We've been asked for a one-operator station that welds elastic ear loops onto respirator masks by ultrasound. The customer supplies mask-line builders, who will put it into their own lines. So it has to arrive complete, roll into place and need only one mains plug and one 8 mm air hose. Count on 200 a year. I want parts and labour under €9,000.

The operator lays in a mask and the station does the rest. It draws 3 mm cord from a carton on the floor, cuts 200 mm for each loop and welds both ends. The mask fixes the spots: 52 mm apart in a pair, with the middles of the two pairs 223 mm apart. We need 200 masks an hour including loading, two shifts a day, in a dry hall of up to 35 °C. Each weld must hold a 10 N pull. There's 230 V from a 16 A socket, 2.8 kW at most, and air at 5 bar. Keep it within 900 mm wide, 600 deep, 1,550 high and 110 kg, with masks going in 650 to 850 mm above the floor. The line builders bring their own two-hand start station with an 8-pole plug. Hands must be away from anything that presses on or turns the mask, and nothing heavy may drop after a stop.

We're a small machine builder working in plate, bar and tube. There's no money for moulds or casting patterns, and two fitters put every machine together.

## Design

## What one mask asks for

At 200 masks an hour, each gets 18 s for two loops, welding and loading. Two shifts make 6,400 loops a day. With a 45 mm press stroke that is 0.58 km of travel a day, so press and lift run in ball bushings.

The air axes must work at 5 bar. I size the structure for 6 bar, where the press gives 633 N.

## One weld head, with the mask turning under it

| Question | Chosen | What loses, and why |
|---|---|---|
| Two ends of a mask | One head; the mask turns 180° | Two heads welding together: 2 × 2,000 W exceeds 2.8 kW |
| Where the horn goes | Below, pointing up | On the press: about 2.9 kg of stack and its high-voltage lead would ride up and down |
| Cord feeder | Upright behind the bridge, 1,394 mm high | Lying flat: 242 + 187 + 338 = 767 mm deep, against 600 |
| Moving between fixed ends | Air cylinders | Electric axes: a motor and driver each, against €9,000 |
| Deck and table | 15 mm aluminium | Steel: about 16 kg more, 111 kg in all |

A welded cabinet carries deck and table. Four posts carry a bridge with two cylinder heads: the lift at the rear, the press in front.

## Pressing down to 0.3 mm

A 40 mm cylinder with a 16 mm through rod gives π/4 × (40² − 16²) × 0.5 = 528 N. Two rods 52 mm apart share it, 264 N each on 10 mm tips. Teeth at 2 mm pitch bite the cord and stop 0.3 mm above the horn. A sprung presser lands 5 mm earlier and strips the mask off as the rods rise.

One aluminium horn takes both welds. Half a wave in a plain bar is 5,050 / (2 × 20,000) = 126 mm; the shaped horn is 123.5 mm and is skimmed to tune. At 108 mm wide it could also ring sideways, so two slots divide it.

The stack plate spans 252 mm between its hangers. At 633 N its 36 mm net width sees 633 × 252/4 / (36 × 15²/6) = 30 MPa. Taken as a beam of that width throughout, it sinks 0.3 mm, as much as the gap itself. The gap must therefore be set under pressure.

## Drawing cord faster than it is fed

The carriage draws 200 mm in 0.5 s. A feed wheel of 58 mm at 90 rpm delivers 137 mm in that time. Matching the pull would take a 132 rpm motor that starts and stops in step with the carriage. Instead, a weighted pulley gives up the missing 63 mm by rising 32 mm. It starts 13 mm above its lower stop and has 50 mm of travel. The 5 mm left over is 10 mm of cord, which a motor starting 0.04 s late uses up. Its start is to be timed, and put ahead of the pull if it lags.

## Bending the cord into a U

Two grippers take the cord 156 mm apart, then swing 90° forward and lay its ends across the horn. One slide cylinder drives two racks between two pinions, so the swings stay matched. A pitch radius of 9 mm uses 14.1 mm of the 20 mm stroke, and a stop screw sets the end. At the bottom of the lift the fingertips pass 1 mm above the mask nest.

## Force on each axis

| Axis | Needs | Has |
|---|---|---|
| Press | To be found in weld tests | 528 N |
| Lift | Under 5 kg: 49 N | 528 N |
| Gripper swing, each | 0.35 kg within 60 mm, 90° in 0.25 s: 0.13 N·m | 50 N × 9 mm = 0.45 N·m |
| Cord pull | 1 kg to 0.4 m/s in 5 mm: 16 N, plus cord | 132 N |
| Scissors | To be tested | 132 × 3.9 / (2 × 0.295 × 45) = about 19 N at the cord |
| Feed | Lifting cord from its carton | 0.5 N·m / 29 mm = 17 N at the wheel; the pinch wheel's grip on the cord to be tested, and its spring stiffened if the cord slips |
| Mask turn | Disc, nest and mask, 0.5 kg within 150 mm, 180° in 1 s: 0.14 N·m | 4 N·m |

The turntable motor is far larger than it need be, and is the first place to save.

## Making 200 a year from stock

| Pieces | Material | Process and what it asks |
|---|---|---|
| Frame | S235 tube and plate | Sawn or laser-cut, welded; pads shimmed level |
| Panels, door, control box | DC01 | Laser, folded; inside radius of one thickness |
| Deck, table, beams, brackets | 6061-T6 | Milled; cutter radii in inside corners |
| Posts, hangers | C45 | Turned bright bar |
| Press bar, fingers | C45 | Milled |
| Pressure rods | C45 | Turned, teeth milled, tips hardened |
| Guide shafts | Hardened shaft steel | Cut and tapped |
| Pinions, racks | C45 | Hobbed; cut from bar |
| Spindles, turner shaft | 303 | Turned |
| Scissor blades | O1 | Laser, hardened, ground |
| Cord former, eyelets | 304 | Laser, smoothed; former folded |
| Horn | 7075-T6 | Milled, tuned |
| Cylinder guard | Polycarbonate | Milled, bent hot |
| Mask apron | PA12 | Printed, so its ramp needs no mould |

Cylinders, grippers, rail, bearings, motors, generator, transducer, booster and controls are bought.

## Keeping the stack's way out free

The open live terminals sit in one box under a screwed lid; the main switch has a shroud of its own. Most tubes and leads cross the cabinet behind the stack; those for the heads climb behind the front posts, with slack where they move. The pull gripper's two tubes roll in a loop on the deck. The stack comes out through the front door without touching deck or bridge. A 120 mm fan cools the cabinet.

## Two fitters, bench-built heads

1. Fit panels, floor and control box while the frame is open on top.
2. Bolt on deck and table with their hangers and the turner, then hang the stack.
3. Fit the pull and cutting unit.
4. Build transfer head, press head and bridge on the bench, time the pinions, and set the bridge on its posts.
5. Fit feeder, door, tubes and leads; set the weld gap and thread the cord.

## Check against the brief

- **Size:** 812 × 544 × 1,394 mm without the side and back guard asked for under hands; to be checked with it, as it has 900 − 812 = 88 mm of width and 600 − 544 = 56 mm of depth to fit in.
- **Loading height:** met; the mask lies at 766 mm, between the 650 and 850 mm asked for.
- **Mass:** 95 kg estimated without that guard; to be weighed with it.
- **Mains:** 16 A is met, with 9.7 + 2 + 0.4 + 0.1 = 12.2 A if everything ran at once. 2.8 kW is not shown, as that makes 12.2 × 230 = 2,806 W. The turntable never turns during a weld, which keeps the real peak lower. That peak has to be measured with the turntable motor holding, and the driver's current limit lowered if it is too high.
- **Connections, rolling:** met; one plug, one 8 mm air inlet, castors, and the start station's socket.
- **Cord length:** the stroke is 200 mm; relaxed length to be tested, as the cord stretches.
- **Weld places:** met. The rods stand 52 mm apart, and the turntable's axis lies on the horn's middle line, 223 / 2 = 111.5 mm in front of them. An axis 10 mm to one side would put each pair 5.1° off square and each weld 2.3 mm off line.
- **200 masks an hour:** to be tested. Motion is estimated at 11.2 s a mask, leaving 6.8 s for weld time and loading.
- **10 N welds, two shifts, 35 °C:** to be tested.
- **Hands:** missed. The pull carriage, scissors, cord clamp, gripper swing and feed wheels run without both hands on the start station and have no full cover; as it stands, the line builder would have to guard them. The turntable and the valves of press and lift get current only while both hands are on it. But each valve has one coil and switches back without current, so its cylinder would still make a return stroke after a hand lets go. Two things have to be worked out. Every axis must run only while both hands are on the start station, also when the air comes back after a reset, and stop when a hand lets go, while the clamp keeps its cord. And a fixed guard supplied with the machine must keep others out from the sides and back: high enough that nobody reaches over it to the scissors, or to the feed wheels 1,240 mm up, and with openings for pull cylinder, tubes and cord that let no hand in. It draws on the 15 kg left. All this is then to be tested with the start station in its place.
- **Nothing drops after a stop:** missed. Check valves hold press, lift and pull; to be tested. But they sit at the valves, so a burst hose would still let a head fall; those for press and lift must move onto the bridge beside their cylinders, joined to them by metal pipe, as the guides stand too close to the ports to screw them straight in. Which check valves fit there, what they are bolted to and how the pipes pass the guides has to be worked out.
- **No moulds or patterns:** met; every piece is cut, folded, milled, turned, wound, printed or bought.
- **200 a year:** not shown. It means about four machines a week, and the two fitters' hours for each have to be worked out.
- **€9,000:** not costed; parts and labour, with the changes above, must be priced before release. Air cylinders, one weld head and the small feed motor serve it.

Other trade-offs: the hanger nuts have a 2 mm pitch, so 0.05 mm of weld gap is a 9° turn. Gear play of 0.1 mm becomes 0.6 mm at the fingertips. The cylinder guard sticks out 257 mm and can be knocked; the fixed guard asked for under hands, which it passes through, must carry a bar round it, still to be laid out. Acrylic would break into sharp pieces, so it is polycarbonate, milled instead of laser-cut. A side finger on the left gripper would hold nothing, so both transfer grippers have just two fingers.

## Bare scissors, heads hanging on hoses

The model that follows doesn't yet have the changes asked for under hands and stops. Both hold up release, because someone could be hurt.

design.py (build123d, millimetres) builds the pieces and their assembly, and ends with product, the parts list, where each made piece names the folder of its shop programs. Its other words: bodies: what moves as one, the first standing still; joins: how the copies of a body hold; joints: a tree, each at 0 in the pose drawn; stops: copies that meet at the end of a range; loops: pins that close a linkage; couples: gears, screws, belts and cables; followers: pushed along until they touch; springs: their two ends; cables: drawn only; order: each copy with the way it comes from, and how far; show: about six seconds of the product at work; yearly: how many are made in a year; spec: the ratings, loads, sizes and flows of such a product; drives: what moves each axis; tools: tool points with their payload. Part 1 of 6:

FILE: design.py
"""Semi-automatic ultrasonic ear-loop welder for respirator masks.

x runs along the cord, y toward the operator, z up."""

import math
from functools import cache
from itertools import product as combinations

from build123d import *


RIGHT, LEFT, FRONT, BACK, UP, DOWN = (1, 0, 0), (-1, 0, 0), (0, 1, 0), (0, -1, 0), (0, 0, 1), (0, 0, -1)
CUT = Mode.SUBTRACT


def pair(half, about=0):
    return (about - half, about + half)


def span(ends):
    return ends[1] - ends[0]


def middle(ends):
    return (ends[0] + ends[1]) / 2


def grid(x, y, z):
    """Every point that the given values, or tuples of values, make."""
    return list(combinations(*[v if isinstance(v, tuple) else (v,) for v in (x, y, z)]))


def bolt_circle(d, angles, z, centre=(0, 0)):
    return [(centre[0] + d / 2 * math.cos(math.radians(a)), centre[1] + d / 2 * math.sin(math.radians(a)), z) for a in angles]


def shifted(points, by):
    return [tuple(a + b for a, b in zip(p, by)) for p in points]


# ---- Standard threads and holes
PITCH = {3: 0.5, 4: 0.7, 5: 0.8, 6: 1, 8: 1.25, 10: 1, 14: 1.5, 16: 2, 18: 1.5}  # M10, M14 and M18 are fine threads
CLEARANCE = {3: 3.4, 4: 4.5, 5: 5.5, 6: 6.6, 8: 9, 16: 17.5}
COUNTERBORE = {3: 6.2, 4: 8, 5: 9.5, 6: 11, 8: 14}
SINK = {3: 3.5, 4: 4.5, 5: 5.5, 6: 6.5, 8: 8.5}  # depth of a counterbore
CAP_HEAD = {3: (5.5, 2.5), 4: (7, 3), 5: (8.5, 4), 6: (10, 5), 8: (13, 6)}  # ISO 4762: head and key
BUTTON_HEAD = {3: (5.7, 1.65, 2), 4: (7.6, 2.2, 2.5)}  # ISO 7380: head, height and key
SUNK_HEAD = 8.96  # ISO 10642, M4
LEAD_IN = 0.5
CORNER_BREAK = 0.5  # on upright corners that a hand meets
NECK = 2.5  # pitches of undercut on a shoulder screw
DOWEL, DOWEL_L, DOWEL_DEPTH, DOWEL_OFFSET = 4, 12, 7, 7  # ISO 2338
POST_THREAD, SHAFT_THREAD, AXLE_THREAD = (8, 20), (8, 16), (4, 8)  # size and depth
RIVET_HOLE, RIVET_BODY, RIVET_NECK, RIVET_HEAD, RIVET_THREAD = 6, 5.9, 4.7, (6.9, 0.5), (5.5, 10)  # blind rivet nut M4
CLINCH_HOLE, CLINCH_SHANK, CLINCH_BODY = 5.4, 0.9, (7.9, 2)  # self-clinching nut M4
WELD_STUD = (6.5, 1, 10)  # ISO 13918 PT, M5: flange, its thickness, length
DIAGONALS = (45, 135, 225, 315)
B6801, B6901, B6003 = (12, 21, 5, 14.9), (12, 24, 6, 15.8), (17, 35, 10, 22.8)  # bore, outside, width, inner ring
RING_FIT = 0.01  # an outer ring is so tight in aluminium, K7
CLIP_GROOVE, CLIP_SLOT = {12: 11.5, 17: 16.2}, 1.1  # DIN 471
G18, G18_PITCH, G14, G14_PITCH = 9.73, 0.907, 13.16, 1.337  # ISO 228

# ---- Cabinet
CABINET_W, CABINET_D = 530, 434
TUBE, TUBE_R = 30, 4
TUBE_WALL = 2
LEG_X, LEG_Y = (CABINET_W - TUBE) / 2, (CABINET_D - TUBE) / 2
OPENING_W, OPENING_D = CABINET_W - 2 * TUBE, CABINET_D - 2 * TUBE
FRAME_Z, REAR_TOP, FRONT_TOP = 108, 678, 733
PLATE_T, PAD = 12, 57
CORNER_Z = FRAME_Z - PLATE_T
CORNER_SIZE = (173, 77)
STEP_Y = -14  # where the table rises from the deck
STUB_Y = STEP_Y + TUBE / 2
UPPER_RAIL_Y = (STEP_Y + TUBE, OPENING_D / 2)
PAD_X = pair((CABINET_W - PAD) / 2)
DECK_PADS, TABLE_PADS = ((PAD - CABINET_D) / 2, -53.5), (STEP_Y + PAD / 2, (CABINET_D - PAD) / 2)
CASTOR_X, CASTOR_Y, CASTOR_PLATE, CASTOR_HOLES, CASTOR_T = 132, 178, 80, 60, 3
CASTOR_FORK, CASTOR_TRAIL, WHEEL_D, WHEEL_W = 58, 21, 75, 38
KING_PIN = (16, 38, 6)  # pin, race and length
FOOT_D, FOOT_Z, FOOT_PAD, FOOT_HEX, FOOT_STUD = 80, 13, 23, 10, 100
SHEET, THICK_SHEET = 1.5, 2
PANEL_Z, PANEL_H, PANEL_DEPTH, PANEL_SET, PANEL_LIP = middle((FRAME_Z, REAR_TOP)), 506, 24, 1, 18
REAR_PANEL_W, SIDE_PANEL_W = (opening - 2 * RIVET_HEAD[1] for opening in (OPENING_W, OPENING_D))
PANEL_SCREWS = (-130, 0, 130)
DOOR_W, DOOR_Z, DOOR_DEPTH, DOOR_BORDER, DOOR_PIVOT = 462, (139.5, 700.5), 22, 17, 205
DOOR_OPEN = 131.8  # the door's face meets the leg
WINDOW_LAP, WINDOW_T, TAPE_T = 7, 3, 1
DOOR_SIDE, REBATE = 16, (20, 5, 550)  # flanges of the door's uprights; the bar that stops its free edge
REBATE_AT = ((REBATE[0] - OPENING_W) / 2, OPENING_D / 2 + TUBE_R + REBATE[1] / 2, middle(DOOR_Z))
CATCH_X, CATCH_HOLES = 2, pair(21)  # on the rebate
FLOOR_SIZE, FLOOR_RIM, FLOOR_SCREWS = (466, 370), 20, (195, 162)
FLOOR_TOP = FRAME_Z + THICK_SHEET

# ---- Controls, all
EAR, EAR_T = 6, 2  # a unit's screws stand this far beside its case
CONTROL_X, CONTROL_SIZE, CONTROL_DEPTH = -226, (308, 345), 110  # the control box: its back's inner face; length and height; depth inside
CONTROL_Z, CONTROL_TOP, LID_X = FLOOR_TOP + CONTROL_SIZE[1] / 2, FLOOR_TOP + CONTROL_SIZE[1], CONTROL_X + CONTROL_DEPTH
CONTROL_SCREWS, CONTROL_NOTCHES = ((-205, -130), (-134, 53)), (-176, (pair(15, 30), pair(19, 80)))  # in its floor: screws, and notches round the two sockets
LID_SCREWS, LID_GAP, LID_VENT, LID_VENTS = (pair(144), pair(147, CONTROL_Z)), 2, (70, 4), ((-85, 0, 85), (150, 162, 174, 392, 404, 416))
ENTRY_X, ENTRY_L, ENTRY_LAP, ENTRY_T, ENTRY_SCREWS = (-200, -140), 264, 6, 6, pair(141)  # the slot in its roof, and the strip that seals it
WALL_UNITS = {  # y and z in the control box; width, height and depth
    "Controller": ((-62, 385), (130, 90, 60)),
    "Safety relay": ((52, 385), (45, 90, 60)),
    "Feed relay": ((-105, 285), (30, 70, 30)),
    "Stepper driver": ((-8, 285), (110, 80, 55)),
    "Contactor": ((97, 285), (45, 80, 70)),
    "Power supply": ((-80, 190), (80, 80, 45)),
    "Branch breaker": ((10, 190), (36, 80, 65)),
    "Breaker": ((118, 190), (36, 80, 65)),
    "Earth bar": ((-30, 130), (86, 14, 12)),
}
POLES = {"Controller": 14, "Safety relay": 5, "Feed relay": 2, "Stepper driver": 10, "Contactor": 6, "Power supply": 5, "Branch breaker": 2, "Breaker": 2}  # terminals in each row
FLOOR_UNITS = {  # x and y on the floor pan; width, length and height
    "Generator": ((142, 25), (140, 260, 110)),
    "Mains inlet": ((-146, 80), (30, 30, 28)),
    "Pendant socket": ((-146, 30), (22, 22, 22)),
    "Air inlet": ((-62, -132), (18, 18, 22)),
    "Bonding bar": ((-20, -85), WALL_UNITS["Earth bar"][1]),
}
AIR_AT, AIR_SIZE, AIR_RIM, AIR_FOOT, AIR_SCREWS = (45, -157), (230, 380), 23, 15, (-40, 20, 80)  # the air plate stands before the rear panel, away from the mains
AIR_Z = FLOOR_TOP + AIR_SIZE[1] / 2
AIR_UNITS = {"Valve island": ((45, 430), (190, 90, 50)), "Air unit": ((10, 290), (44, 130, 50))}  # x and z on the air plate; width, height and depth
VALVE_OF = {name: k for k, name in enumerate(("cut", "press", "lift", "left grip", "clamp", "racks", "pull grip", "right grip", "pull"))}
VALVE_PITCH, VALVE_PORTS, MANIFOLD, SUPPLY_PORT = 20, (29, 44), 24, -25
CHECKED, CHECK_BLOCK = ("press", "lift", "pull"), 14  # these valves have pilot-operated check valves, which hold their cylinders when the air is dumped
DRAIN_AT, GROMMET = (AIR_UNITS["Air unit"][0][0], AIR_AT[1] + AIR_UNITS["Air unit"][1][2] / 2), (12, 16, 8)  # hole, flange and bore
GROMMET_CONE = (13.5, 11, 3)  # lip, nose and length
TRAY_AT, TRAY_SIZE, TRAY_DEPTH = (75, 580), (170, 90), 40  # a recess in the left panel keeps the switches inside the cabinet's outline
TRAY_X = PANEL_SET + TRAY_DEPTH - CABINET_W / 2
SWITCH_Y = {"Main switch": 127, "Stop button": 70, "Reset button": 20}
BUTTON_THREAD, BUTTON_HOLE, CONTACTS = (22, 1.5, 13), 22.3, (30, 38, 47)  # IEC 60947-5-1, 22 mm
MAIN_SWITCH, MAIN_HOLES, MAIN_SHAFT, MAIN_PLATE = (43, 40), pair(18), 10, (48, 5)  # side and depth with its shroud
ENTRIES = {  # each cable that leaves the control box: its diameter, unit and terminal, and its distance from the back
    "valves": (6, "Controller", 0, 40), "press up": (3.5, "Controller", 2, 40), "press down": (3.5, "Controller", 3, 40), "lift up": (3.5, "Controller", 4, 40),
    "lift down": (3.5, "Controller", 5, 40), "pull out": (3, "Controller", 6, 40), "pull home": (3, "Controller", 7, 40), "weld start": (4, "Controller", 8, 40),
    "feed switch": (3, "Controller", 9, 40), "dancer switch": (3, "Controller", 10, 40), "home switch": (3, "Controller", 13, 40),
    "dump valve": (4, "Safety relay", 0, 40), "press valve": (4, "Safety relay", 1, 40), "lift valve": (4, "Safety relay", 2, 40),
    "reset": (4, "Safety relay", 3, 40), "stop": (4, "Safety relay", 4, 40),
    "feed motor": (6, "Feed relay", 0, 70), "fan": (4, "Power supply", 2, 70), "stepper": (7, "Stepper driver", 6, 70), "generator": (8, "Contactor", 3, 50),
    "from switch": (8, "Breaker", 1, 32), "to switch": (8, "Breaker", 0.5, 80), "earth": (4, "Controller", 5.5, 70),
}
EARTH_AT, EARTH_WAYS = (-92, -85), tuple(range(-36, 37, 8))
DECK_EARTH, TABLE_EARTH, FEEDER_EARTH, EARTH_TAP = (-89, -170), (-185, 55), (30, 990), (4, 6.6)  # bare spots with a thread for a ring lug
TIE, TIE_Z, TIE_REACH = (4.8, 1.3), (880, 925), (41.5, 29.5)  # width and thickness; heights; how far the two bundles reach behind the front posts
FAN_GUARD_WIRE = 1.6
NOSES = {"Mains inlet": 26, "Pendant socket": 16, "Air inlet": 13}  # what passes through the pan
FAN_AT, FAN, FAN_H, FAN_HOLES, FAN_SLOTS = (-40, 30), 120, 38, 105, (48, 82, 100, 108, 108, 100, 82, 48)

# ---- Deck, table and bridge
DECK_T, DECK_CORNER = 15, 5
DECK_Y, TABLE_Y = (-CABINET_D / 2, -43), (STEP_Y, CABINET_D / 2)
DECK_Z, TABLE_Z = REAR_TOP + PLATE_T, FRONT_TOP + PLATE_T
DECK_TOP, TABLE_TOP = DECK_Z + DECK_T, TABLE_Z + DECK_T
HORN_NOTCH = (57, 11)
WIDE_CLAMP, SMALL_CLAMP, TUBE_CLAMP_STRIP, TUBE_CLAMP_EAR = (43, 25.5), (9, 4.5), (10, 1.5), 6  # inside width and depth; width and thickness
WIDE_CLAMP_X, SMALL_CLAMP_AT = (-171.5, 186), (98, -58)  # on the deck's edge, where tubes and cables leave the cabinet; on its top, where the pull gripper's loop begins
TUBE_CLAMP_SCREWS = tuple(v for x in WIDE_CLAMP_X for v in pair(WIDE_CLAMP[0] / 2 + TUBE_CLAMP_EAR, x))
SMALL_CLAMP_SCREWS = (SMALL_CLAMP_AT[0], pair(SMALL_CLAMP[0] / 2 + TUBE_CLAMP_EAR, SMALL_CLAMP_AT[1]))
POST_SPIGOT = (16, 2)  # the rear posts locate the bridge on the deck
POST_D, POST_X, REAR_POST_Y, FRONT_POST_Y, POST_FLATS, POST_FLAT_L = 25, pair(172.5), -175, -1, 21, 20
BRIDGE_Z, REAR_BEAM_H, FRONT_BEAM_H, SIDE_BEAM_H, BEAM_W = 974, 34, 30, 34, 24
REAR_BEAM_L, REAR_BEAM_NOTCH = 385, (78, 15)
REAR_BEAM_Z, FRONT_BEAM_Z = BRIDGE_Z - REAR_BEAM_H, BRIDGE_Z - FRONT_BEAM_H
FRONT_BEAM_L, FRONT_BEAM_Y, FRONT_BEAM_CORNERS = 372, (STEP_Y, 66), (8, 30)
FRONT_BEAM_NOTCH, FRONT_BEAM_RECESS, FRONT_BEAM_HOLES = (80, 22), (46, 4), pair(39)
SIDE_BEAM_X, SIDE_BEAM_SCREWS = pair(109), (REAR_POST_Y, 45)
BEAM_DOWELS = [tuple(v + DOWEL_OFFSET for v in screws) for screws in (SIDE_BEAM_X, SIDE_BEAM_SCREWS)]
SIDE_BEAM_Y = (REAR_POST_Y - BEAM_W / 2, FRONT_BEAM_Y[1])
HEAD_Z, HEAD_PLATE, HEAD_SCREWS = BRIDGE_Z + SIDE_BEAM_H, (240, 56, 18), 17
HEAD_TOP = HEAD_Z + HEAD_PLATE[2]

# ---- Lift and press
LIFT_Y, PRESS_Y, LIFT_STROKE, PRESS_STROKE = -96, -3, 20, 45
LIFT_DOWN, LIFT_UP = -7, LIFT_STROKE - 7
GUIDE_X, GUIDE_D, GUIDE_L, GUIDE_SEAT, GUIDE_FLATS = pair(63), 20, 194, 2, 17
BUSH_D, BUSH_L, BUSH_FLANGE, BUSH_FLANGE_T, BUSH_HOLES, BUSH_SINK = 32, 80, 54, 8, 43, 5  # LMF20L
CYLINDER, CYLINDER_BORE, CYLINDER_ROD, CYLINDER_HOLES, CYLINDER_CAP, CYLINDER_PISTON = 54, 40, 16, pair(20), 14, 18
STROKE_NUT, LIFT_NUT, PRESS_NUT = 28, (1113, 1140), (1160, 1208)
JOINT_D, JOINT_H, JOINT_STUD, JOINT_SOCKET, JOINT_HOLE = 32, 45, 14, 16, 34
BAR_T = 15
PRESS_BAR, PRESS_BAR_Z = (150, 40), 915
HORN_TOP, WELD_GAP = 765.5, 0.3  # the teeth sink into mask and cord down to this gap, which the hanger nuts set
ROD_X, ROD_D, ROD_TIP, ROD_CONE = pair(26), 20, 10, (7, 99)
ROD_FLATS, ROD_GROOVES, ROD_TEETH = (17, (102, 118)), (-3, -1, 1, 3), 0.6  # 90 degree grooves cross the tip and leave teeth at a pitch of 2
ROD_TIP_Z = HORN_TOP + WELD_GAP
ROD_L = PRESS_BAR_Z + GUIDE_SEAT - ROD_TIP_Z
PRESSER_W, PRESSER_Y, PRESSER_T, PRESSER_FOOT = 28, (5, 20), 5, 8
PRESSER_LEAD, PRESSER_SPARE = 5, 2  # it lands so far ahead of the rods, and can give so much more to a thick mask
PRESSER_TOP = PRESS_BAR_Z - PRESSER_SPARE
PRESSER_PINS, PRESSER_SEAT, PRESSER_BUSH = (pair(9.5), 14.5), 3, (7, 5.08)  # the bushes are sized with a mandrel once they are pressed in
PRESSER_SPRING, SPRING_POCKETS = (6, 0.6, 10, 24, 14), (6.5, 2, 10)  # outside, wire, coils, free and fitted length; diameter, and depth in presser and bar

# ---- Transfer head
CRADLE_W, CRADLE_D, CHEEK_T, CHEEK_H, BASE_T = 174, 48, 10, 42, 10
CRADLE_Z = 892
CHEEK_Z = CRADLE_Z + BASE_T
CRADLE_BAR_Z = CHEEK_Z + CHEEK_H
CHEEK_SCREWS = (pair((CRADLE_W - CHEEK_T) / 2), pair(14))
CORD_Y = -67
SPINDLE_X, SPINDLE_Y = ROD_X, CORD_Y - LIFT_Y  # y from the lift's axis, as all in this head
BASE_FRONT, BASE_CORNER, BASE_SLOT = 48, 20, (12.5, 18)
BEARING_PLATE = (102, 38, 10)
HOUSING_D, HOUSING_H, HOUSING_FLANGE, HOUSING_FLANGE_T, HOUSING_HOLES, HOUSING_BORE = 26, 30, 38, 5, 32, 18.5
HOUSING_Z = CRADLE_Z - BEARING_PLATE[2] - HOUSING_FLANGE_T
HOUSING_ANGLES = ((180, 60, 300), (0, 120, 240))
GRIPPER_Z = 863
SPINDLE_FLANGE, SPINDLE_NECK, SPINDLE_END, SPINDLE_FLAT, SPIGOT = (30, 3), 14.5, 8, 3.5, (17, 1.5)  # end
MODULE, TEETH, BACKLASH, GEAR_W, PINION_HUB, PINION_Z = 1, 18, 0.1, 10, (15, 6), 924
PITCH_R = MODULE * TEETH / 2
RACK_Z = PINION_Z + PINION_HUB[1]
CARRIER_W, CARRIER_Y, CARRIER_SCREWS, RACK_SCREWS = 24, (-66, 46), (-58, -14), (-46, -26)
RACK_Y, RACK_GAPS = (-66, 51), range(-8, 7)
RACK_PITCH_X = SPINDLE_X[1] - PITCH_R - CARRIER_W / 2  # pitch line above the rack's back
SWING = 90
RACK_TRAVEL = PITCH_R * math.radians(SWING)
SLIDE_W, SLIDE_Y, SLIDE_Z, SLIDE_AXIS, SLIDE_STROKE, SLIDE_NOSE = 24, (-66, -10), (879, 917.5), 897, 20, (-9, -3)
BRACKET_H, BRACKET_T, BRACKET_FOOT, BRACKET_HOLE_X, BRACKET_SCREWS = 14, 3, (12, 5), 19.5, (-47, -55)
SLIDE_BORE, SLIDE_BORE_Y, SLIDE_PORT = 16, -42, (-38, 911)
STOP_SIZE, STOP_SCREWS, STOP_Y = (24, 10, 10), pair(7.5), 43

# ---- Parallel gripper, 16 bore: z runs down from its top face, the jaws open along x
GRIP_BODY, GRIP_GUIDE = (30, 22, 43), (38, 14, 9)
GRIP_BORE, GRIP_BORE_Z, GRIP_PISTON, GRIP_ROD = 16, (-26, -15.5), 8, 6
GRIP_TOP_HOLES, GRIP_SIDE_HOLES, GRIP_PORTS = pair(11), (pair(12), -24), ((-5, -14), (5, -27))
AXIAL_PORTS = (-3, 9)  # the pull gripper takes its air from behind
LEVER_AT, LEVER_ARM, LEVER_PIN, LEVER_TIP, LEVER_Y = (8, -37), 10, 3, 4, (1.1, 4)
JAW_X, JAW_W, JAW_Z, JAW_STROKE, JAW_HOLES = (8, 13), 8, (-67, -52), 3, (-57, -64)
LEVER_TILT = math.degrees(math.asin(JAW_STROKE / 2 / LEVER_ARM))
GRIP_TRAVEL = 2 * LEVER_AT[0] * math.tan(math.radians(LEVER_TILT))
GRIP_PIN_Z = LEVER_AT[1] - GRIP_TRAVEL / 2
LEVER_TIP_AT = (LEVER_AT[0] + JAW_STROKE / 2, LEVER_AT[1] - LEVER_ARM * math.cos(math.radians(LEVER_TILT)))
FINGER_T, FINGER_ROOT_Y, FINGER_ROOT_Z, FINGER_BRIDGE_Y = 6, (-6, 11), (-67, -53), 5
FINGER_BLADE_X, FINGER_ROOT_X = (JAW_STROKE, JAW_STROKE + FINGER_T), (JAW_X[1], JAW_X[1] + FINGER_T)
TRANSFER_FINGER = [(-6, -53), (12, -53, 5), (55, -77, 4), (55, -87), (49, -87), (49, -81, 3.5), (13, -67, 8), (-6, -67)]  # y, z and corner radius
PULL_FINGER = [(-6, -53), (11, -53), (11, -67, 8), (18, -80, 5), (18, -88), (11, -88), (11, -81, 5), (5, -70, 2), (5, -67), (-6, -67)]
CORD_PIN, CORD_PIN_AT, CORD_PIN_HOLE = (2, 12), (52, -83), 2.3  # it bridges the open fingers and pushes the cord down into their tips

# ---- Cord pull
RAIL_BASE_L, RAIL_BASE_Y, RAIL_BASE_T, RAIL_BASE_SCREWS = 526, (-149, -73), 10, (pair(254), (-135, -87))
RAIL_BASE_DOWELS, DOWEL_SLOT = (RAIL_BASE_SCREWS[0], middle(RAIL_BASE_Y)), (8, DOWEL + 0.02)  # a hole and a slot
RAIL_Z = DECK_TOP + RAIL_BASE_T
RAIL_Y, RAIL_X, RAIL_W, RAIL_H, RAIL_SINK = -129, (-248, 198), 20, 15.5, 8.5  # size 20 profile rail
RAIL_HOLES = tuple(range(-235, 198, 60))
BLOCK_L, BLOCK_W, BLOCK_Z, BLOCK_HOLES = 77.5, 42, (6, 28), pair(16)  # low block of size 20, with scrapers
PULL_BLOCK_X, CUTTER_BLOCK_X = 148, -142
RAIL_STOP_L = 14
RAIL_STOP_X = RAIL_X[1] + RAIL_STOP_L / 2
SADDLE_Z, SADDLE_T, SADDLE_Y = RAIL_Z + BLOCK_Z[1], 11, (-155, -51)  # carriage and cutter plate
SADDLE_TOP = SADDLE_Z + SADDLE_T
CARRIAGE_X, CARRIAGE_NOTCH, CARRIAGE_LUG = (122, 186), 11, (26, 8, 3)
PULL_GRIPPER_X, PULL_GRIPPER_Z = 173, SADDLE_TOP + GRIP_BODY[1] / 2
PULL_Y, PULL_Z, PULL_STROKE, PULL_X, PULL_L = -98, 748, 200, 238, 260
PULL_BARREL, PULL_CAP, PULL_NOSE, PULL_ROD = 21.3, (27, 16), (22, 19), 8  # ISO 6432, 20 bore
PULL_SWITCHES = (26, 228)
SMALL_JOINT = (22, 21, 9, 13)  # M8 floating joint: diameter, length, stud, socket
PULL_FOOT, PULL_FOOT_T, PULL_UPRIGHT, PULL_SPACER_T, PULL_FOOT_TOP = (24, 46), 6, 6, 7, 768
PULL_FOOT_SCREWS = (PULL_X - 17, pair(16, PULL_Y))
GUARD_X, GUARD_Z, GUARD_T, GUARD_SCREWS = (230, 522), (732, 772), 2, (738, 758)
GUARD_REST, GUARD_REST_PLAY = (5, 32), 0.3  # thickness and height of the guard's far support
GUARD_SCREW_X = PULL_X - PULL_UPRIGHT / 2
PULL_PORTS = (PULL_X + PULL_CAP[1] / 2, PULL_X + PULL_L - PULL_CAP[1] / 2)
ABSORBER_Y, ABSORBER_X, ABSORBER_CAP, ABSORBER_STROKE = -94, (-93, -53), (-45, -39), 7
STRIKER_X = ABSORBER_CAP[1] - ABSORBER_STROKE + PULL_STROKE
SEAT_X, SEAT_W, SEAT_TOP, SEAT_FOOT, SEAT_SCREWS = (-70, -59), 16, 757, (45, 10), (-48, -33)
FORMER_Y, FORMER_R, FORMER_Z, FORMER_NECK, FORMER_FOOT, FORMER_SCREWS = -40, 34, 749, 30, 32, (pair(8), -60)

# ---- Scissors and cord clamp
CUTTER_X = (-181, -105)
LOCK_L, LOCK_Y, LOCK_TIES = 28, (-149, -91), pair(7, RAIL_Y)
LOCK_GRIP, LOCK_TRAVEL, LOCK_SCREWS = 10, 4, (CUTTER_X[0] - LOCK_L / 2, (-110, -99))  # slots let the cut be set so far each way
BLADE_X, BLADE_T, PIVOT_Y, PIVOT_Z = -101, 2.8, -112, 778
BLADE_L, BLADE_HUB, BLADE_W, BLADE_POINT, BLADE_BEVEL, EDGE_START = 58, 17, 10, 3.5, 50, 13
EDGE_Y = -2  # each edge passes beside the pivot, so the two cross at a point that runs out to the tips, and overlap when shut
TANG_L, TANG_W, TANG_ROUND = 80, 6.2, (5.97, 42)  # from this radius on, its edges are ground round to fit the rod end's ball
PIVOT_D, PIVOT_L, THRUST_BUSH = 8, 16, (12, 4.8)  # the wave washer has 0.8 of room
BLADE_BORE, THRUST_BORE = PIVOT_D + 0.04, PIVOT_D + 0.1
PIVOT_POST_X, PIVOT_POST_H, PIVOT_POST_W, PIVOT_POST_SCREWS = (-121.6, -108.6), 32, 36, pair(12)
SHEAR_X, SHEAR_Y, SHEAR_SIZE, SHEAR_HOLES = -122, (-252, -198), (26, 42), (-232, pair(15, PIVOT_Z))
SHEAR_PIVOT, SHEAR_PIN = (-204, 8), 4  # a finger turns at this y, so far from the middle
EYE_OPEN, EYE_SHUT = (-167, 29), 9.5  # a rod end's y and its distance from the middle
SHEAR_FINGER_W, SHEAR_FINGER_L = 10, math.hypot(EYE_OPEN[0] - SHEAR_PIVOT[0], EYE_OPEN[1] - SHEAR_PIVOT[1])
FINGER_OPEN = math.degrees(math.atan2(EYE_OPEN[1] - SHEAR_PIVOT[1], EYE_OPEN[0] - SHEAR_PIVOT[0]))
FINGER_SWING = FINGER_OPEN - math.degrees(math.asin((EYE_SHUT - SHEAR_PIVOT[1]) / SHEAR_FINGER_L))
EYE_SHUT_Y = SHEAR_PIVOT[0] + SHEAR_FINGER_L * math.cos(math.radians(FINGER_OPEN - FINGER_SWING))
TANG_OPEN = math.degrees(math.atan2(EYE_OPEN[1], PIVOT_Y - EYE_OPEN[0]))
BLADE_SWING = TANG_OPEN - math.degrees(math.atan2(EYE_SHUT, PIVOT_Y - EYE_SHUT_Y))
EYE_SLIP = math.hypot(PIVOT_Y - EYE_OPEN[0], EYE_OPEN[1]) - math.hypot(PIVOT_Y - EYE_SHUT_Y, EYE_SHUT)
SHEAR_TRAVEL = 2 * SHEAR_PIVOT[1] * math.tan(math.radians(FINGER_SWING / 2))
SHEAR_PIN_Y = SHEAR_PIVOT[0] + SHEAR_TRAVEL / 2
SHEAR_PORTS = (-244, -224)
EYE_D, EYE_W, EYE_SHANK = 18, 8, 32
SLEEVE, SLEEVE_BORE = (8, SHEAR_FINGER_W + 0.2), 6.05  # the rod end's nuts clamp it, and it turns in the arm
MOUNT_X, MOUNT_ARM, MOUNT_TOP, MOUNT_SCREWS = (-150, -135), (-122, 769), 798, (-148, -130)
WALL_X, WALL_Y, WALL_TOP, TOWER_W, TOWER_TOP, WALL_SCREWS = (-191, -109), (-91, -83), 803, 28, 848, (-170, -130)
CLAMP_X, CLAMP_SIZE, CLAMP_Z, CLAMP_STROKE, CLAMP_HOLES, CLAMP_RODS = -127.5, (37, 16, 54), 810, 10, (823, 837), pair(8)
CLAMP_Y, CLAMP_PLATE_Z, CLAMP_PORTS = WALL_Y[1] + CLAMP_SIZE[1] / 2, (803, 809), (814.5, 856)
CLAMP_JAW_W, CLAMP_JAW_Y, CLAMP_NOSE_W, CLAMP_JAW_SCREWS = 39, (-82, -58), 16, pair(13.5)
UPPER_JAW_Z, LOWER_JAW_Z = (PIVOT_Z + CLAMP_STROKE, 795), (766, PIVOT_Z)  # nose and shoulder; shoulder and nose
GUIDE_AT, CORD_GUIDE = ((-157, -181), 783), (16, 22, 16)  # diameter, length and the groove's place

# ---- Cord feeder
FEEDER_W, FEEDER_T, FEEDER_TOP, FEEDER_SCREWS = 145, 10, 1278, (pair(49), 957)
FEEDER_Y = (SIDE_BEAM_Y[0] - FEEDER_T, SIDE_BEAM_Y[0])
FEED_Z, FEED_WHEEL_Y, FEED_CORD_Y = 1240, -167, -163  # the cord runs in one plane from the eyelet to the idler
MOTOR_X, MOTOR, GEARHEAD_L, MOTOR_L, MOTOR_SHAFT = -10, 60, 39, 66, (8, 32, 3.5)  # frame 60 gear motor
MOTOR_HOLES = pair(70 / 2 * math.cos(math.radians(45)))
FEED_D, WHEEL_FACE, FEED_HUB, FEED_BOSS = 58, 18, (20, 10), 16
PINCH_D = 46
PINCH_X = (FEED_D + PINCH_D) / 2
PINCH_SLOT, PINCH_LIFT = ((28, 62.5), 18), 4
PINCH_PIVOT_Z, PINCH_LEVER, PINCH_LEVER_Z, PINCH_GAP, PINCH_GRIP = 1210, (16, 14), (1175, 1249), 5.9, (24, 15)
PINCH_LEVER_Y = FEEDER_Y[0] - PINCH_GAP
AXLE_SEAT, AXLE_COLLAR, PINCH_BORE = 3, (15, 4), 21
LEVER_BORE, LEVER_HUB, LEVER_SPACER = 6.05, 9.8, (12, 6.2)
PINCH_SPRING = (4.8, 0.6, 7, 14, 10.5)  # outside, wire, coils, free and fitted length
PULLEY_PLAY = 0.1
IDLER_X, IDLER = -49, (20, 29.8, FEED_CORD_Y - FEEDER_Y[1] - PULLEY_PLAY)
FEEDER_HOLES = [(12, 0, 1042), (8, -38, 1196), (4.5, 47, 1182)]  # diameter, x, z: access, motor cable, sight hole
TAB_X, TAB_SIZE, TAB_SCREWS, EYELET = 28, (16, 40), (pair(4), FEEDER_T / 2), 6
BRIDGE_TAB, BRIDGE_TAB_SCREWS, BRIDGE_EYELET = (24, 55), (pair(8), 4), 47
CABLE_BUSH = (10, 1, 6.4)  # flange, its thickness, bore
ARM_T, ARM_Z, ARM_W, ARM_TAPER, ARM_SCREWS = 10, (1249, 1394), 16, (1298, 1312), (1255, 1271)
SPOOL_Z, SPOOL_D, SPOOL_L, ARM_CLAMP_Z, ARM_SLIT = 1380, 10, 146, 1389.5, 2
DANCER_Y, DANCER_RODS, DANCER_ROD, DANCER_H = -176, pair(8), 8, 12
DANCER_TOP_Z, DANCER_TOP_W, DANCER_SCREWS, DANCER_STOPS = 1190, 64, pair(25), (1018, 1104)
DANCER_W, DANCER_D, SLIDER_H = 34, 16, 24
SLIDER_Z = DANCER_STOPS[0] + DANCER_H + SLIDER_H / 2
DANCER_TRAVEL = DANCER_STOPS[1] - SLIDER_H / 2 - SLIDER_Z
PULLEY, PULLEY_BORE = (30, 9.8, 4.9), 6.1
ROD_SEAT, WEIGHT_BORE, DANCER_SWITCH_L, SWITCH_PITCH = DANCER_ROD + 0.05, DANCER_ROD + 0.2, 25, 0.5
DANCER_SWITCH_Z = DANCER_STOPS[1] + 0.5 + DANCER_SWITCH_L
FEED_SWITCH, FEED_SWITCH_HOLE, FEED_SWITCH_AT = (27, 12), 16, (-DANCER_W / 2 - 1, 1037)  # length and side; screw; x and z of its face
FEED_SWITCH_SCREW = (FEED_SWITCH_AT[0] - FEED_SWITCH_HOLE, FEED_SWITCH_AT[1])

# ---- Ultrasonic stack
HANGER_X, HANGER_Y, HANGER_BAR, HANGER_Z, HANGER_ROD_L = pair(126), pair(82), (48, 192, 20), 638, 168
HANGER_TOP = HANGER_Z + HANGER_BAR[2]
STACK_PLATE, STACK_Z = (290, 90, 15), 555
STACK_TOP = STACK_Z + STACK_PLATE[2]
STACK_D, STACK_HOLE, NODE, STACK_RING, STACK_SCREWS = 50, 54, (66, 8), (86, 22.5, 0.5), 76
TRANSDUCER_Z, BOOSTER_Z, HORN_Z, STUD_L = 395, 515, 642, 16
HORN_W, HORN_BASE, HORN_FACE, HORN_HOLE = 108, 44, 20, (10, 47)
HORN_FLARE, HORN_SLOTS, HORN_SLOT = (34, 96), pair(22), (6, (20, 100))  # together they put the axial mode at 20.0 kHz, even over the face within 5 %
HORN_TRIM = 0.5  # left on the face for tuning, 0.16 kHz a millimetre

# ---- Mask turner
TURN_AT = (0, PRESS_Y + 223 / 2)  # on the horn's middle line; the middles of the mask's two pairs of welds lie 223 apart
DISC_D, DISC_T, DISC_Z, DISC_SCREWS, DISC_BORE = 174, 4, 762, 28, 12
DISC_TOP = DISC_Z + DISC_T
HORN_H = HORN_TOP - HORN_Z  # the nest passes 0.5 over it
NEST = [(-120, 10, 5), (-120, -66, 20), (-46, -133, 20), (46, -133, 20), (76, -92, 20), (76, 10, 5), (62, 10, 3), (62, -62, 20), (39, -123, 4),
        (-39, -123, 4), (-62, -62, 20), (-62, 10, 3)]  # across and along the mask, from the turntable's axis
NEST_HOLES = (69, pair(13, -11))
NEST_SCREWS = list(combinations(pair(NEST_HOLES[0]), NEST_HOLES[1]))
CLIP_T, CLIP_R, CLIP_ROOT, CLIP_W, CLIP_LEGS, CLIP_BENDS, CLIP_PRELOAD = 0.3, 2, (10, 36), 12, (9, 19.6, 7), (-6, 30), 4  # leaves that hold the mask on the disc
HOME_AT, HOME_HOLE, HOME_SWITCH = (-77, middle(NEST_HOLES[1])), 11, (8, 1, 40)  # the switch finds this hole under the nest; thread, pitch and length
APRON_X, APRON_RAMP, APRON_T, APRON_GAP, APRON_SCREWS = pair(115, TURN_AT[0]), (15, 50), (5.2, 1), 1, (pair(85), 0)  # a ramp that lifts the mask's free end onto the horn
TURN_FLANGE, TURN_FLANGE_SCREWS = (87, 97), (pair(33), pair(38))
TURN_HOUSING_D, TURN_HOUSING_Z, TURN_SPIGOT, TURN_BORE, TURN_SCREWS, TURN_WINDOW = 62, (675, 752), 44, 40, 50, (22, 30, 20)
TURN_BEARINGS, TURN_TOP_SCREWS = (718, 742), 54
TURN_HEAD, TURN_END = (39, 9), (14, 697)
STEPPER, STEPPER_L, STEPPER_HOLES, STEPPER_PILOT, MOTOR_PLATE_T = 86, 112, pair(34.8), (73, 1.6), 10  # NEMA 34
STEPPER_Z = TURN_HOUSING_Z[0] - MOTOR_PLATE_T
COUPLING, MOTOR_SPIGOT = (32, 32, 680), 2  # diameter, length, underside; the motor plate enters the housing so far

# ---- Push-in elbows: thread, its length, hexagon, height of the outlet, barrel, reach, tube
SMALL_ELBOW, LARGE_ELBOW = (5, 3, 8, 7, 8.5, 14, 4), (G18, 5, 12, 10.5, 11.5, 19, 6)
# Straight push-in fittings: thread, its pitch and length, hexagon and its height, barrel, height, tube
SMALL_FITTING, PULL_FITTING, SUPPLY_FITTING = (5, 0.8, 4, 10, 4, 9.8, 16.7, 4), (G18, G18_PITCH, 5, 12, 8, 11, 18, 6), (G14, G14_PITCH, 7, 16, 5.5, 13.8, 21, 8)


# ---- Turned profiles: (diameter, z) from one end to the other, and the chamfer of that corner
def plain_bar(d, length):
    return [(d, 0, LEAD_IN), (d, length, LEAD_IN)]


def circlip_groove(d, z):
    return [(d, z), (CLIP_GROOVE[d], z), (CLIP_GROOVE[d], z + CLIP_SLOT), (d, z + CLIP_SLOT)]


def grooved_roller(d, length, groove):
    return [(d, 0, LEAD_IN), (d, groove - 2), (d - 7, groove - 2), (d - 7, groove + 2), (d, groove + 2), (d, length, LEAD_IN)]


def two_seats(bearing, length, between):
    d, w = bearing[1] - RING_FIT, bearing[2]
    return [(d, 0, 0.3), (d, w), (between, w), (between, length - w), (d, length - w), (d, length, 0.3)]


SEAT_Z, PINION_SEAT_Z = HOUSING_Z - GRIPPER_Z, PINION_Z - GRIPPER_Z
SPINDLE_PROFILE = [(SPIGOT[0], -SPIGOT[1], 0.3), (SPIGOT[0], 0), (SPINDLE_FLANGE[0], 0, 0.3), (*SPINDLE_FLANGE, 0.3), (SPINDLE_NECK, SPINDLE_FLANGE[1]), (SPINDLE_NECK, SEAT_Z),
                   (12, SEAT_Z), *circlip_groove(12, SEAT_Z + HOUSING_H), (12, PINION_SEAT_Z, LEAD_IN), (SPINDLE_END - 0.03, PINION_SEAT_Z),
                   (SPINDLE_END - 0.03, PINION_SEAT_Z + PINION_HUB[1] + GEAR_W, LEAD_IN)]
HOUSING_PROFILE = [(HOUSING_FLANGE, 0, 0.3), (HOUSING_FLANGE, HOUSING_FLANGE_T), (HOUSING_D - 0.04, HOUSING_FLANGE_T), (HOUSING_D - 0.04, HOUSING_H, LEAD_IN)]
HOUSING_INSIDE = two_seats(B6801, HOUSING_H, HOUSING_BORE)
PINION_PROFILE = [(PINION_HUB[0], 0, 0.3), PINION_HUB, (MODULE * (TEETH + 2), PINION_HUB[1]), (MODULE * (TEETH + 2), PINION_HUB[1] + GEAR_W)]
PINION_INSIDE = [(SPINDLE_END, 0, 0.3), (SPINDLE_END, PINION_HUB[1] + GEAR_W, 0.3)]
ROD_PROFILE = [(ROD_TIP, 0, 0.3), (ROD_TIP, ROD_CONE[0]), (ROD_D - 0.04, ROD_CONE[1]), (ROD_D - 0.04, ROD_L, LEAD_IN)]
FEED_PROFILE = [(FEED_HUB[0], 0, LEAD_IN), FEED_HUB, (FEED_D, FEED_HUB[1], LEAD_IN), (FEED_D, FEED_HUB[1] + WHEEL_FACE, LEAD_IN), (FEED_HUB[0], FEED_HUB[1] + WHEEL_FACE),
                (FEED_HUB[0], FEED_HUB[1] + WHEEL_FACE + FEED_BOSS, LEAD_IN)]
FEED_BORE_L = 25
PINCH_INSIDE = two_seats(B6901, WHEEL_FACE, PINCH_BORE)
AXLE_Y = PINCH_LEVER_Y - AXLE_SEAT
AXLE_SHOULDER = FEED_WHEEL_Y - WHEEL_FACE / 2 - AXLE_Y
AXLE_PROFILE = [(11.97, 0, LEAD_IN), (11.97, AXLE_SHOULDER - AXLE_COLLAR[1]), (AXLE_COLLAR[0], AXLE_SHOULDER - AXLE_COLLAR[1]), (AXLE_COLLAR[0], AXLE_SHOULDER), (12, AXLE_SHOULDER),
                *circlip_groove(12, AXLE_SHOULDER + WHEEL_FACE), (12, AXLE_SHOULDER + WHEEL_FACE + 4, LEAD_IN)]
DOOR_BUSH_PROFILE, DOOR_BUSH_BORE = [(12, 0), (12, 1), (6.8, 1), (6.8, 5, 0.3)], 4.2
SLEEVE_PROFILE = [(SLEEVE[0], 0, 0.2), (*SLEEVE, 0.2)]
RING_INSIDE = [(NODE[0] + 0.2, 0, LEAD_IN), (NODE[0] + 0.2, NODE[1] - STACK_RING[2]), (STACK_HOLE, NODE[1] - STACK_RING[2]), (STACK_HOLE, STACK_RING[1], LEAD_IN)]
TURN_H, TURN_SHOULDER = span(TURN_HOUSING_Z), FRONT_TOP - TURN_HOUSING_Z[0]
TURN_SEAT = TURN_BEARINGS[0] - TURN_HOUSING_Z[0]
TURN_HOUSING_PROFILE = [(TURN_HOUSING_D, 0, LEAD_IN), (TURN_HOUSING_D, TURN_SHOULDER, LEAD_IN), (TURN_SPIGOT - 0.05, TURN_SHOULDER), (TURN_SPIGOT - 0.05, TURN_H, LEAD_IN)]
TURN_HOUSING_INSIDE = [(TURN_BORE, 0, LEAD_IN), (TURN_BORE, TURN_SEAT), *[(d, TURN_SEAT + z, *edge) for d, z, *edge in two_seats(B6003, TURN_H - TURN_SEAT, 30)]]
TURN_SHAFT_L, TURN_CLIP_Z, TURN_COLLAR_Z = DISC_Z - TURN_END[1], TURN_BEARINGS[0] - TURN_END[1] - CLIP_SLOT, TURN_HOUSING_Z[1] - TURN_END[1]
TURN_SHAFT_PROFILE = [(TURN_END[0], 0, LEAD_IN), (TURN_END[0], TURN_CLIP_Z - 3), (17, TURN_CLIP_Z - 3, LEAD_IN), *circlip_groove(17, TURN_CLIP_Z), (17, TURN_COLLAR_Z), (22, TURN_COLLAR_Z),
                      (22, TURN_SHAFT_L - TURN_HEAD[1]), (TURN_HEAD[0], TURN_SHAFT_L - TURN_HEAD[1], 0.3), (TURN_HEAD[0], TURN_SHAFT_L, 0.3), (DISC_BORE - 0.04, TURN_SHAFT_L),
                      (DISC_BORE - 0.04, TURN_SHAFT_L + DISC_T - 0.5, LEAD_IN)]
DANCER_ROD_L = DANCER_TOP_Z + DANCER_H - DANCER_STOPS[0]
REAR_POST_L = REAR_BEAM_Z - DECK_TOP
REAR_POST_PROFILE = [(POST_SPIGOT[0] - 0.04, -POST_SPIGOT[1], LEAD_IN), (POST_SPIGOT[0] - 0.04, 0), *plain_bar(POST_D, REAR_POST_L), (POST_SPIGOT[0] - 0.04, REAR_POST_L),
                     (POST_SPIGOT[0] - 0.04, REAR_POST_L + POST_SPIGOT[1], LEAD_IN)]


# ---- Features, added to the piece that is being built
def block(x, y, z, mode=Mode.ADD):
    with Locations((middle(x), middle(y), middle(z))):
        Box(abs(span(x)), abs(span(y)), abs(span(z)), mode=mode)


def facing(points, way):
    return [Plane(p, z_dir=way).location for p in points]


def rounds(d, points, way, length, mode=Mode.ADD):
    with Locations(*facing(points, way)):
        Cylinder(d / 2, length, align=(Align.CENTER, Align.CENTER, Align.MIN), mode=mode)


def drill(d, points, way, depth):
    rounds(d, points, way, depth, CUT)


def countersink(mouth, d, points, way):
    with Locations(*facing(points, way)):
        Cone(mouth / 2, d / 2, (mouth - d) / 2, align=(Align.CENTER, Align.CENTER, Align.MIN), mode=CUT)


def seat(d, points, way, depth):
    """A reamed or bored hole with its lead-in."""
    drill(d, points, way, depth)
    countersink(d + 2 * LEAD_IN, d, points, way)


def tap(m, points, way, depth):
    """A blind thread; its core hole goes three pitches further."""
    drill(m, points, way, depth)
    drill(m - PITCH[m], points, way, depth + 3 * PITCH[m])


def dowel_holes(points, way):
    seat(DOWEL, points, way, DOWEL_DEPTH)


def counterbore(m, points, way, through, sink=None):
    drill(CLEARANCE[m], points, way, through)
    drill(COUNTERBORE[m], points, way, sink or SINK[m])


def outline(corners):
    """A sketch through (u, v) or (u, v, radius) corners."""
    with BuildSketch(mode=Mode.PRIVATE) as sketch:
        with BuildLine():
            Polyline(*[c[:2] for c in corners], close=True)
        make_face()
        for corner in corners:
            if len(corner) > 2:
                fillet(sketch.vertices().sort_by_distance((*corner[:2], 0))[0], corner[2])
    return sketch.sketch


def prism(corners, axis, ends, mode=Mode.ADD):
    """An outline in x, y (axis "z"), y, z ("x") or x, z ("y"), extruded between two ends on that axis."""
    plane, way = {"z": (Plane.XY.offset(ends[0]), UP), "x": (Plane.YZ.offset(ends[0]), RIGHT), "y": (Plane.XZ.offset(-ends[0]), FRONT)}[axis]
    extrude(plane * outline(corners), span(ends), dir=way, mode=mode)


def rounded(u, v, r):
    return [(u[0], v[0], r), (u[1], v[0], r), (u[1], v[1], r), (u[0], v[1], r)]


def clipped(u, v, low, high):
    """A rectangle with the corners of its low and its high edge cut off."""
    first = [(u[0], v[0] + low), (u[0] + low, v[0]), (u[1] - low, v[0]), (u[1], v[0] + low)] if low else [(u[0], v[0]), (u[1], v[0])]
    return first + [(u[1], v[1] - high), (u[1] - high, v[1]), (u[0] + high, v[1]), (u[0], v[1] - high)]


def oblong(u, v):
    return rounded(u, v, min(span(u), span(v)) / 2 - 0.001)


def contour(profile, inside=False):
    """A turned profile as (radius, z) points, with its chamfers."""
    ends = [(p[0] / 2 + (1 if inside else -1), p[1]) for p in (profile[0], profile[-1])]
    points, result = [ends[0], *[(p[0] / 2, p[1]) for p in profile], ends[1]], []
    for before, corner, after, given in zip(points, points[1:], points[2:], profile):
        if len(given) == 2:
            result.append(corner)
            continue
        for other in (before, after):
            share = given[2] / math.dist(corner, other)
            result.append((corner[0] + (other[0] - corner[0]) * share, corner[1] + (other[1] - corner[1]) * share))
    return result


def turned(profile, inside=None):
    for steps, mode in ((profile, Mode.ADD), (inside, CUT)):
        if steps:
            points = contour(steps, mode == CUT)
            revolve(Plane.XZ * outline([(0, points[0][1]), *points, (0, points[-1][1])]), Axis.Z, mode=mode)


def hexagon(flats, z, mode=Mode.ADD):
    prism([p[:2] for p in bolt_circle(flats / math.cos(math.pi / 6), range(0, 360, 60), 0)], "z", z, mode)


def spanner_flats(flats, z):
    for side in (-1, 1):
        block((side * flats / 2, side * flats), pair(flats), z, CUT)


def folded_edge(edge, depth, t, flat=3):
    """Section of a flange that rises from a sheet on z = 0 at u = edge; the inner radius is one thickness."""
    s = math.copysign(1, edge)
    return [(edge - s * flat * t, 0), (edge, 0, 2 * t), (edge, depth), (edge - s * t, depth), (edge - s * t, t, t), (edge - s * flat * t, t)]


def pan(w, h, depth, t, sides=(-1, 1), ends=(-1, 1)):
    """A sheet with flanges folded up at its sides (x) and ends (y); the corners are open."""
    x = tuple(s * (w / 2 - 2 * t * (s in sides)) for s in (-1, 1))
    y = tuple(s * (h / 2 - 2 * t * (s in ends)) for s in (-1, 1))
    block(x, y, (0, t))
    for s in sides:
        prism(folded_edge(s * w / 2, depth, t), "y", y)
    for s in ends:
        prism(folded_edge(s * h / 2, depth, t), "x", x)

def lipped_pan(w, h, depth, t, lip):
    """A pan whose sides are turned inward; the lips end in mitres."""
    pan(w, h, depth - 2 * t, t)  # no lips on the ends, where the punch could not get out
    along = h / 2 - 2 * t
    for s in (-1, 1):
        root, tip, inner = s * (w / 2 - 2 * t), s * (w / 2 - lip), along - lip + 2 * t
        prism([(u, depth - z, *r) for u, z, *r in folded_edge(s * w / 2, 3 * t, t, 2.001)], "y", pair(along))
        prism([(root, -along), (tip, -inner), (tip, inner), (root, along)], "z", (depth - t, depth))


def tube(length):
    prism(rounded(pair(TUBE / 2), pair(TUBE / 2), TUBE_R), "z", pair(length / 2))
    prism(rounded(pair(TUBE / 2 - TUBE_WALL), pair(TUBE / 2 - TUBE_WALL), TUBE_R - TUBE_WALL), "z", pair(length / 2), CUT)


def ears(at, size):
    return [(at[0] + side * (size[0] / 2 + EAR), at[1]) for side in (-1, 1)]


def pole_y(name, pole):
    (y, _), (w, _, _) = WALL_UNITS[name]
    return y + w * ((pole + 0.5) / POLES[name] - 0.5)


def entry_at(name):
    """Where a cable passes the control box's roof."""
    _, unit, pole, out = ENTRIES[name]
    return (CONTROL_X + out, pole_y(unit, pole))


# ---- Cabinet
def leg(top, side_holes):
    below = PANEL_Z - middle((FRAME_Z, top))
    with BuildPart() as part:
        tube(top - FRAME_Z)
        drill(RIVET_HOLE, [(0, -TUBE / 2, below + z) for z in PANEL_SCREWS], FRONT, TUBE_WALL)
        if side_holes:
            drill(RIVET_HOLE, [(TUBE / 2, 0, below + z) for z in side_holes], LEFT, TUBE_WALL)
    return part.part


@cache
def make_rear_leg():
    return leg(REAR_TOP, PANEL_SCREWS)


@cache
def make_front_leg():
    return leg(FRONT_TOP, ())


def make_door_rebate():
    w, t, length = REBATE
    with BuildPart() as part:
        block(pair(w / 2), pair(t / 2), pair(length / 2))
        drill(4, grid(CATCH_X, t / 2, CATCH_HOLES), BACK, t)
    return part.part


def plain_tube(length):
    with BuildPart() as part:
        tube(length)
    return part.part


@cache
def make_rear_rail():
    return plain_tube(OPENING_W)


@cache
def make_side_rail():
    return plain_tube(OPENING_D)


@cache
def make_upper_rail():
    return plain_tube(span(UPPER_RAIL_Y))


@cache
def make_stub():
    return plain_tube(FRONT_TOP - REAR_TOP)


@cache
def make_door_rail():
    with BuildPart() as part:
        tube(OPENING_W)
        drill(RIVET_HOLE, [(TUBE / 2, 0, DOOR_PIVOT)], LEFT, TUBE_WALL)
    return part.part


@cache
def make_corner_plate():
    """The origin is under the leg; turned over, the plate serves the other hand."""
    top = PLATE_T
    with BuildPart() as part:
        block((TUBE / 2 - CORNER_SIZE[0], TUBE / 2), (TUBE / 2 - CORNER_SIZE[1], TUBE / 2), (0, top))
        drill(16, [(0, 0, top)], DOWN, PLATE_T)
        drill(6, grid(pair(CASTOR_HOLES / 2, CASTOR_X - LEG_X), pair(CASTOR_HOLES / 2, CASTOR_Y - LEG_Y), top), DOWN, PLATE_T)
        drill(5, [(FLOOR_SCREWS[0] - LEG_X, FLOOR_SCREWS[1] - LEG_Y, top)], DOWN, PLATE_T)
    return part.part


@cache
def make_pad():
    with BuildPart() as part:
        block(pair(PAD / 2), pair(PAD / 2), (0, PLATE_T))
        drill(8, [(0, 0, 0)], UP, PLATE_T)
    return part.part


def panel(w):
    lipped_pan(w, PANEL_H, PANEL_DEPTH, SHEET, PANEL_LIP)
    drill(CLEARANCE[4], grid(-w / 2, PANEL_SCREWS, TUBE / 2 - PANEL_SET), RIGHT, w)


def make_rear_panel():
    with BuildPart() as part:
        panel(REAR_PANEL_W)
    return part.part


def make_side_panel():
    with BuildPart() as part:
        panel(SIDE_PANEL_W)
    return part.part


def make_switch_panel():
    """The left panel; x runs along the machine's y, y upward."""
    (w, h), (y, z) = TRAY_SIZE, TRAY_AT
    with BuildPart() as part:
        panel(SIDE_PANEL_W)
        prism(rounded(pair(w / 2 - SHEET, y), pair(h / 2 - SHEET, z - PANEL_Z), 4), "z", (0, SHEET), CUT)
    return part.part


def make_switch_tray():
    """x runs against the machine's y."""
    main, *buttons = (TRAY_AT[0] - y for y in SWITCH_Y.values())
    with BuildPart() as part:
        pan(*TRAY_SIZE, TRAY_DEPTH, SHEET)
        drill(BUTTON_HOLE, grid(tuple(buttons), 0, 0), UP, SHEET)
        drill(MAIN_SHAFT, [(main, 0, 0)], UP, SHEET)
        drill(CLEARANCE[4], shifted(grid(MAIN_HOLES, MAIN_HOLES, 0), (main, 0, 0)), UP, SHEET)
    return part.part


def make_door():
    h = span(DOOR_Z)
    with BuildPart() as part:
        pan(DOOR_W, h, DOOR_DEPTH, THICK_SHEET)
        block(pair(DOOR_W), pair(h / 2 - 2 * THICK_SHEET), (DOOR_SIDE, DOOR_DEPTH), CUT)
        prism(rounded(pair(DOOR_W / 2 - DOOR_BORDER), pair(h / 2 - DOOR_BORDER), 2), "z", (0, THICK_SHEET), CUT)
        drill(7, [(DOOR_PIVOT, -h / 2, TUBE / 2 - PANEL_SET)], FRONT, h)  # pivots
    return part.part


def make_window():
    with BuildPart() as part:
        prism(rounded(pair(DOOR_W / 2 - DOOR_BORDER + WINDOW_LAP), pair(span(DOOR_Z) / 2 - DOOR_BORDER + WINDOW_LAP), 4), "z", (0, WINDOW_T))
    return part.part


@cache
def make_door_bush():
    with BuildPart() as part:
        turned(DOOR_BUSH_PROFILE)
        drill(DOOR_BUSH_BORE, [(0, 0, 0)], UP, DOOR_BUSH_PROFILE[-1][1])
    return part.part


def make_floor_pan():
    with BuildPart() as part:
        pan(*FLOOR_SIZE, FLOOR_RIM, THICK_SHEET)
        drill(CLEARANCE[5], grid(pair(FLOOR_SCREWS[0]), pair(FLOOR_SCREWS[1]), 0), UP, THICK_SHEET)
        drill(CLINCH_HOLE, grid(*CONTROL_SCREWS, 0) + grid(AIR_SCREWS, AIR_AT[1] - AIR_FOOT, 0), UP, THICK_SHEET)
        drill(GROMMET[0], [(*DRAIN_AT, 0)], UP, THICK_SHEET)
        drill(CLEARANCE[4], grid(pair(FAN_HOLES / 2, FAN_AT[0]), pair(FAN_HOLES / 2, FAN_AT[1]), 0), UP, THICK_SHEET)
        drill(CLINCH_HOLE, [(*p, 0) for unit in FLOOR_UNITS.values() for p in ears(*unit)], UP, THICK_SHEET)
        drill(CLEARANCE[5], [(*EARTH_AT, 0)], UP, THICK_SHEET)
        for name, d in NOSES.items():
            drill(d + 1, [(*FLOOR_UNITS[name][0], 0)], UP, THICK_SHEET)
        for k, length in enumerate(FAN_SLOTS):
            prism(oblong(pair(length / 2, FAN_AT[0]), pair(4, FAN_AT[1] + 13 * (k - 3.5))), "z", (0, THICK_SHEET), CUT)
    return part.part


def make_control_box():
    """Holds all that is live. x runs along the machine's y, y upward from its middle, z from its back into the cabinet."""
    t, half, back = THICK_SHEET, CONTROL_SIZE[1] / 2, CONTROL_X - THICK_SHEET
    with BuildPart() as part:
        pan(*CONTROL_SIZE, CONTROL_DEPTH + t, t)
        drill(CLINCH_HOLE, [(y, z - CONTROL_Z, 0) for y, z in [*[p for unit in WALL_UNITS.values() for p in ears(*unit)], *combinations(*LID_SCREWS)]], UP, t)
        drill(CLEARANCE[4], [(y, -half, x - back) for x, y in combinations(*CONTROL_SCREWS)], FRONT, t)
        for y in CONTROL_NOTCHES[1]:
            prism(rounded(y, (CONTROL_NOTCHES[0] - back, 2 * CONTROL_DEPTH), 2), "y", (-half, t - half), CUT)
        prism(rounded(pair(ENTRY_L / 2), tuple(x - back for x in ENTRY_X), 2), "y", (half - t, half), CUT)
        drill(CLINCH_HOLE, grid(ENTRY_SCREWS, half, middle(ENTRY_X) - back), BACK, t)
    return part.part


def make_control_lid():
    """Drawn as the box; its vents are too narrow for a finger."""
    (w, h), (length, width) = CONTROL_SIZE, LID_VENT
    with BuildPart() as part:
        prism(rounded(pair(w / 2), (LID_GAP - h / 2, h / 2), 2), "z", (0, THICK_SHEET))
        drill(CLEARANCE[4], [(y, z - CONTROL_Z, 0) for y, z in combinations(*LID_SCREWS)], UP, THICK_SHEET)
        for y, z in combinations(*LID_VENTS):
            prism(oblong(pair(length / 2, y), pair(width / 2, z - CONTROL_Z)), "z", (0, THICK_SHEET), CUT)
    return part.part


def make_air_plate():
    """x runs along the machine's, y upward."""
    with BuildPart() as part:
        pan(*AIR_SIZE, AIR_RIM, THICK_SHEET, ends=(-1,))
        drill(CLEARANCE[4], [(x - AIR_AT[0], -AIR_SIZE[1] / 2, AIR_FOOT) for x in AIR_SCREWS], FRONT, THICK_SHEET)
        drill(CLINCH_HOLE, [(x - AIR_AT[0], z - AIR_Z, 0) for unit in AIR_UNITS.values() for x, z in ears(*unit)], UP, THICK_SHEET)
    return part.part


# ---- Deck, table and bridge: x and y are the machine's in the deck, the table and the front beam
def deck_plate(y, pads, post_y, hanger_y):
    prism(clipped(pair(CABINET_W / 2), y, DECK_CORNER, DECK_CORNER), "z", (0, DECK_T))
    counterbore(8, grid(PAD_X, pads, DECK_T) + grid(HANGER_X, PRESS_Y + hanger_y, DECK_T), DOWN, DECK_T)
    counterbore(8, grid(POST_X, post_y, 0), UP, DECK_T)
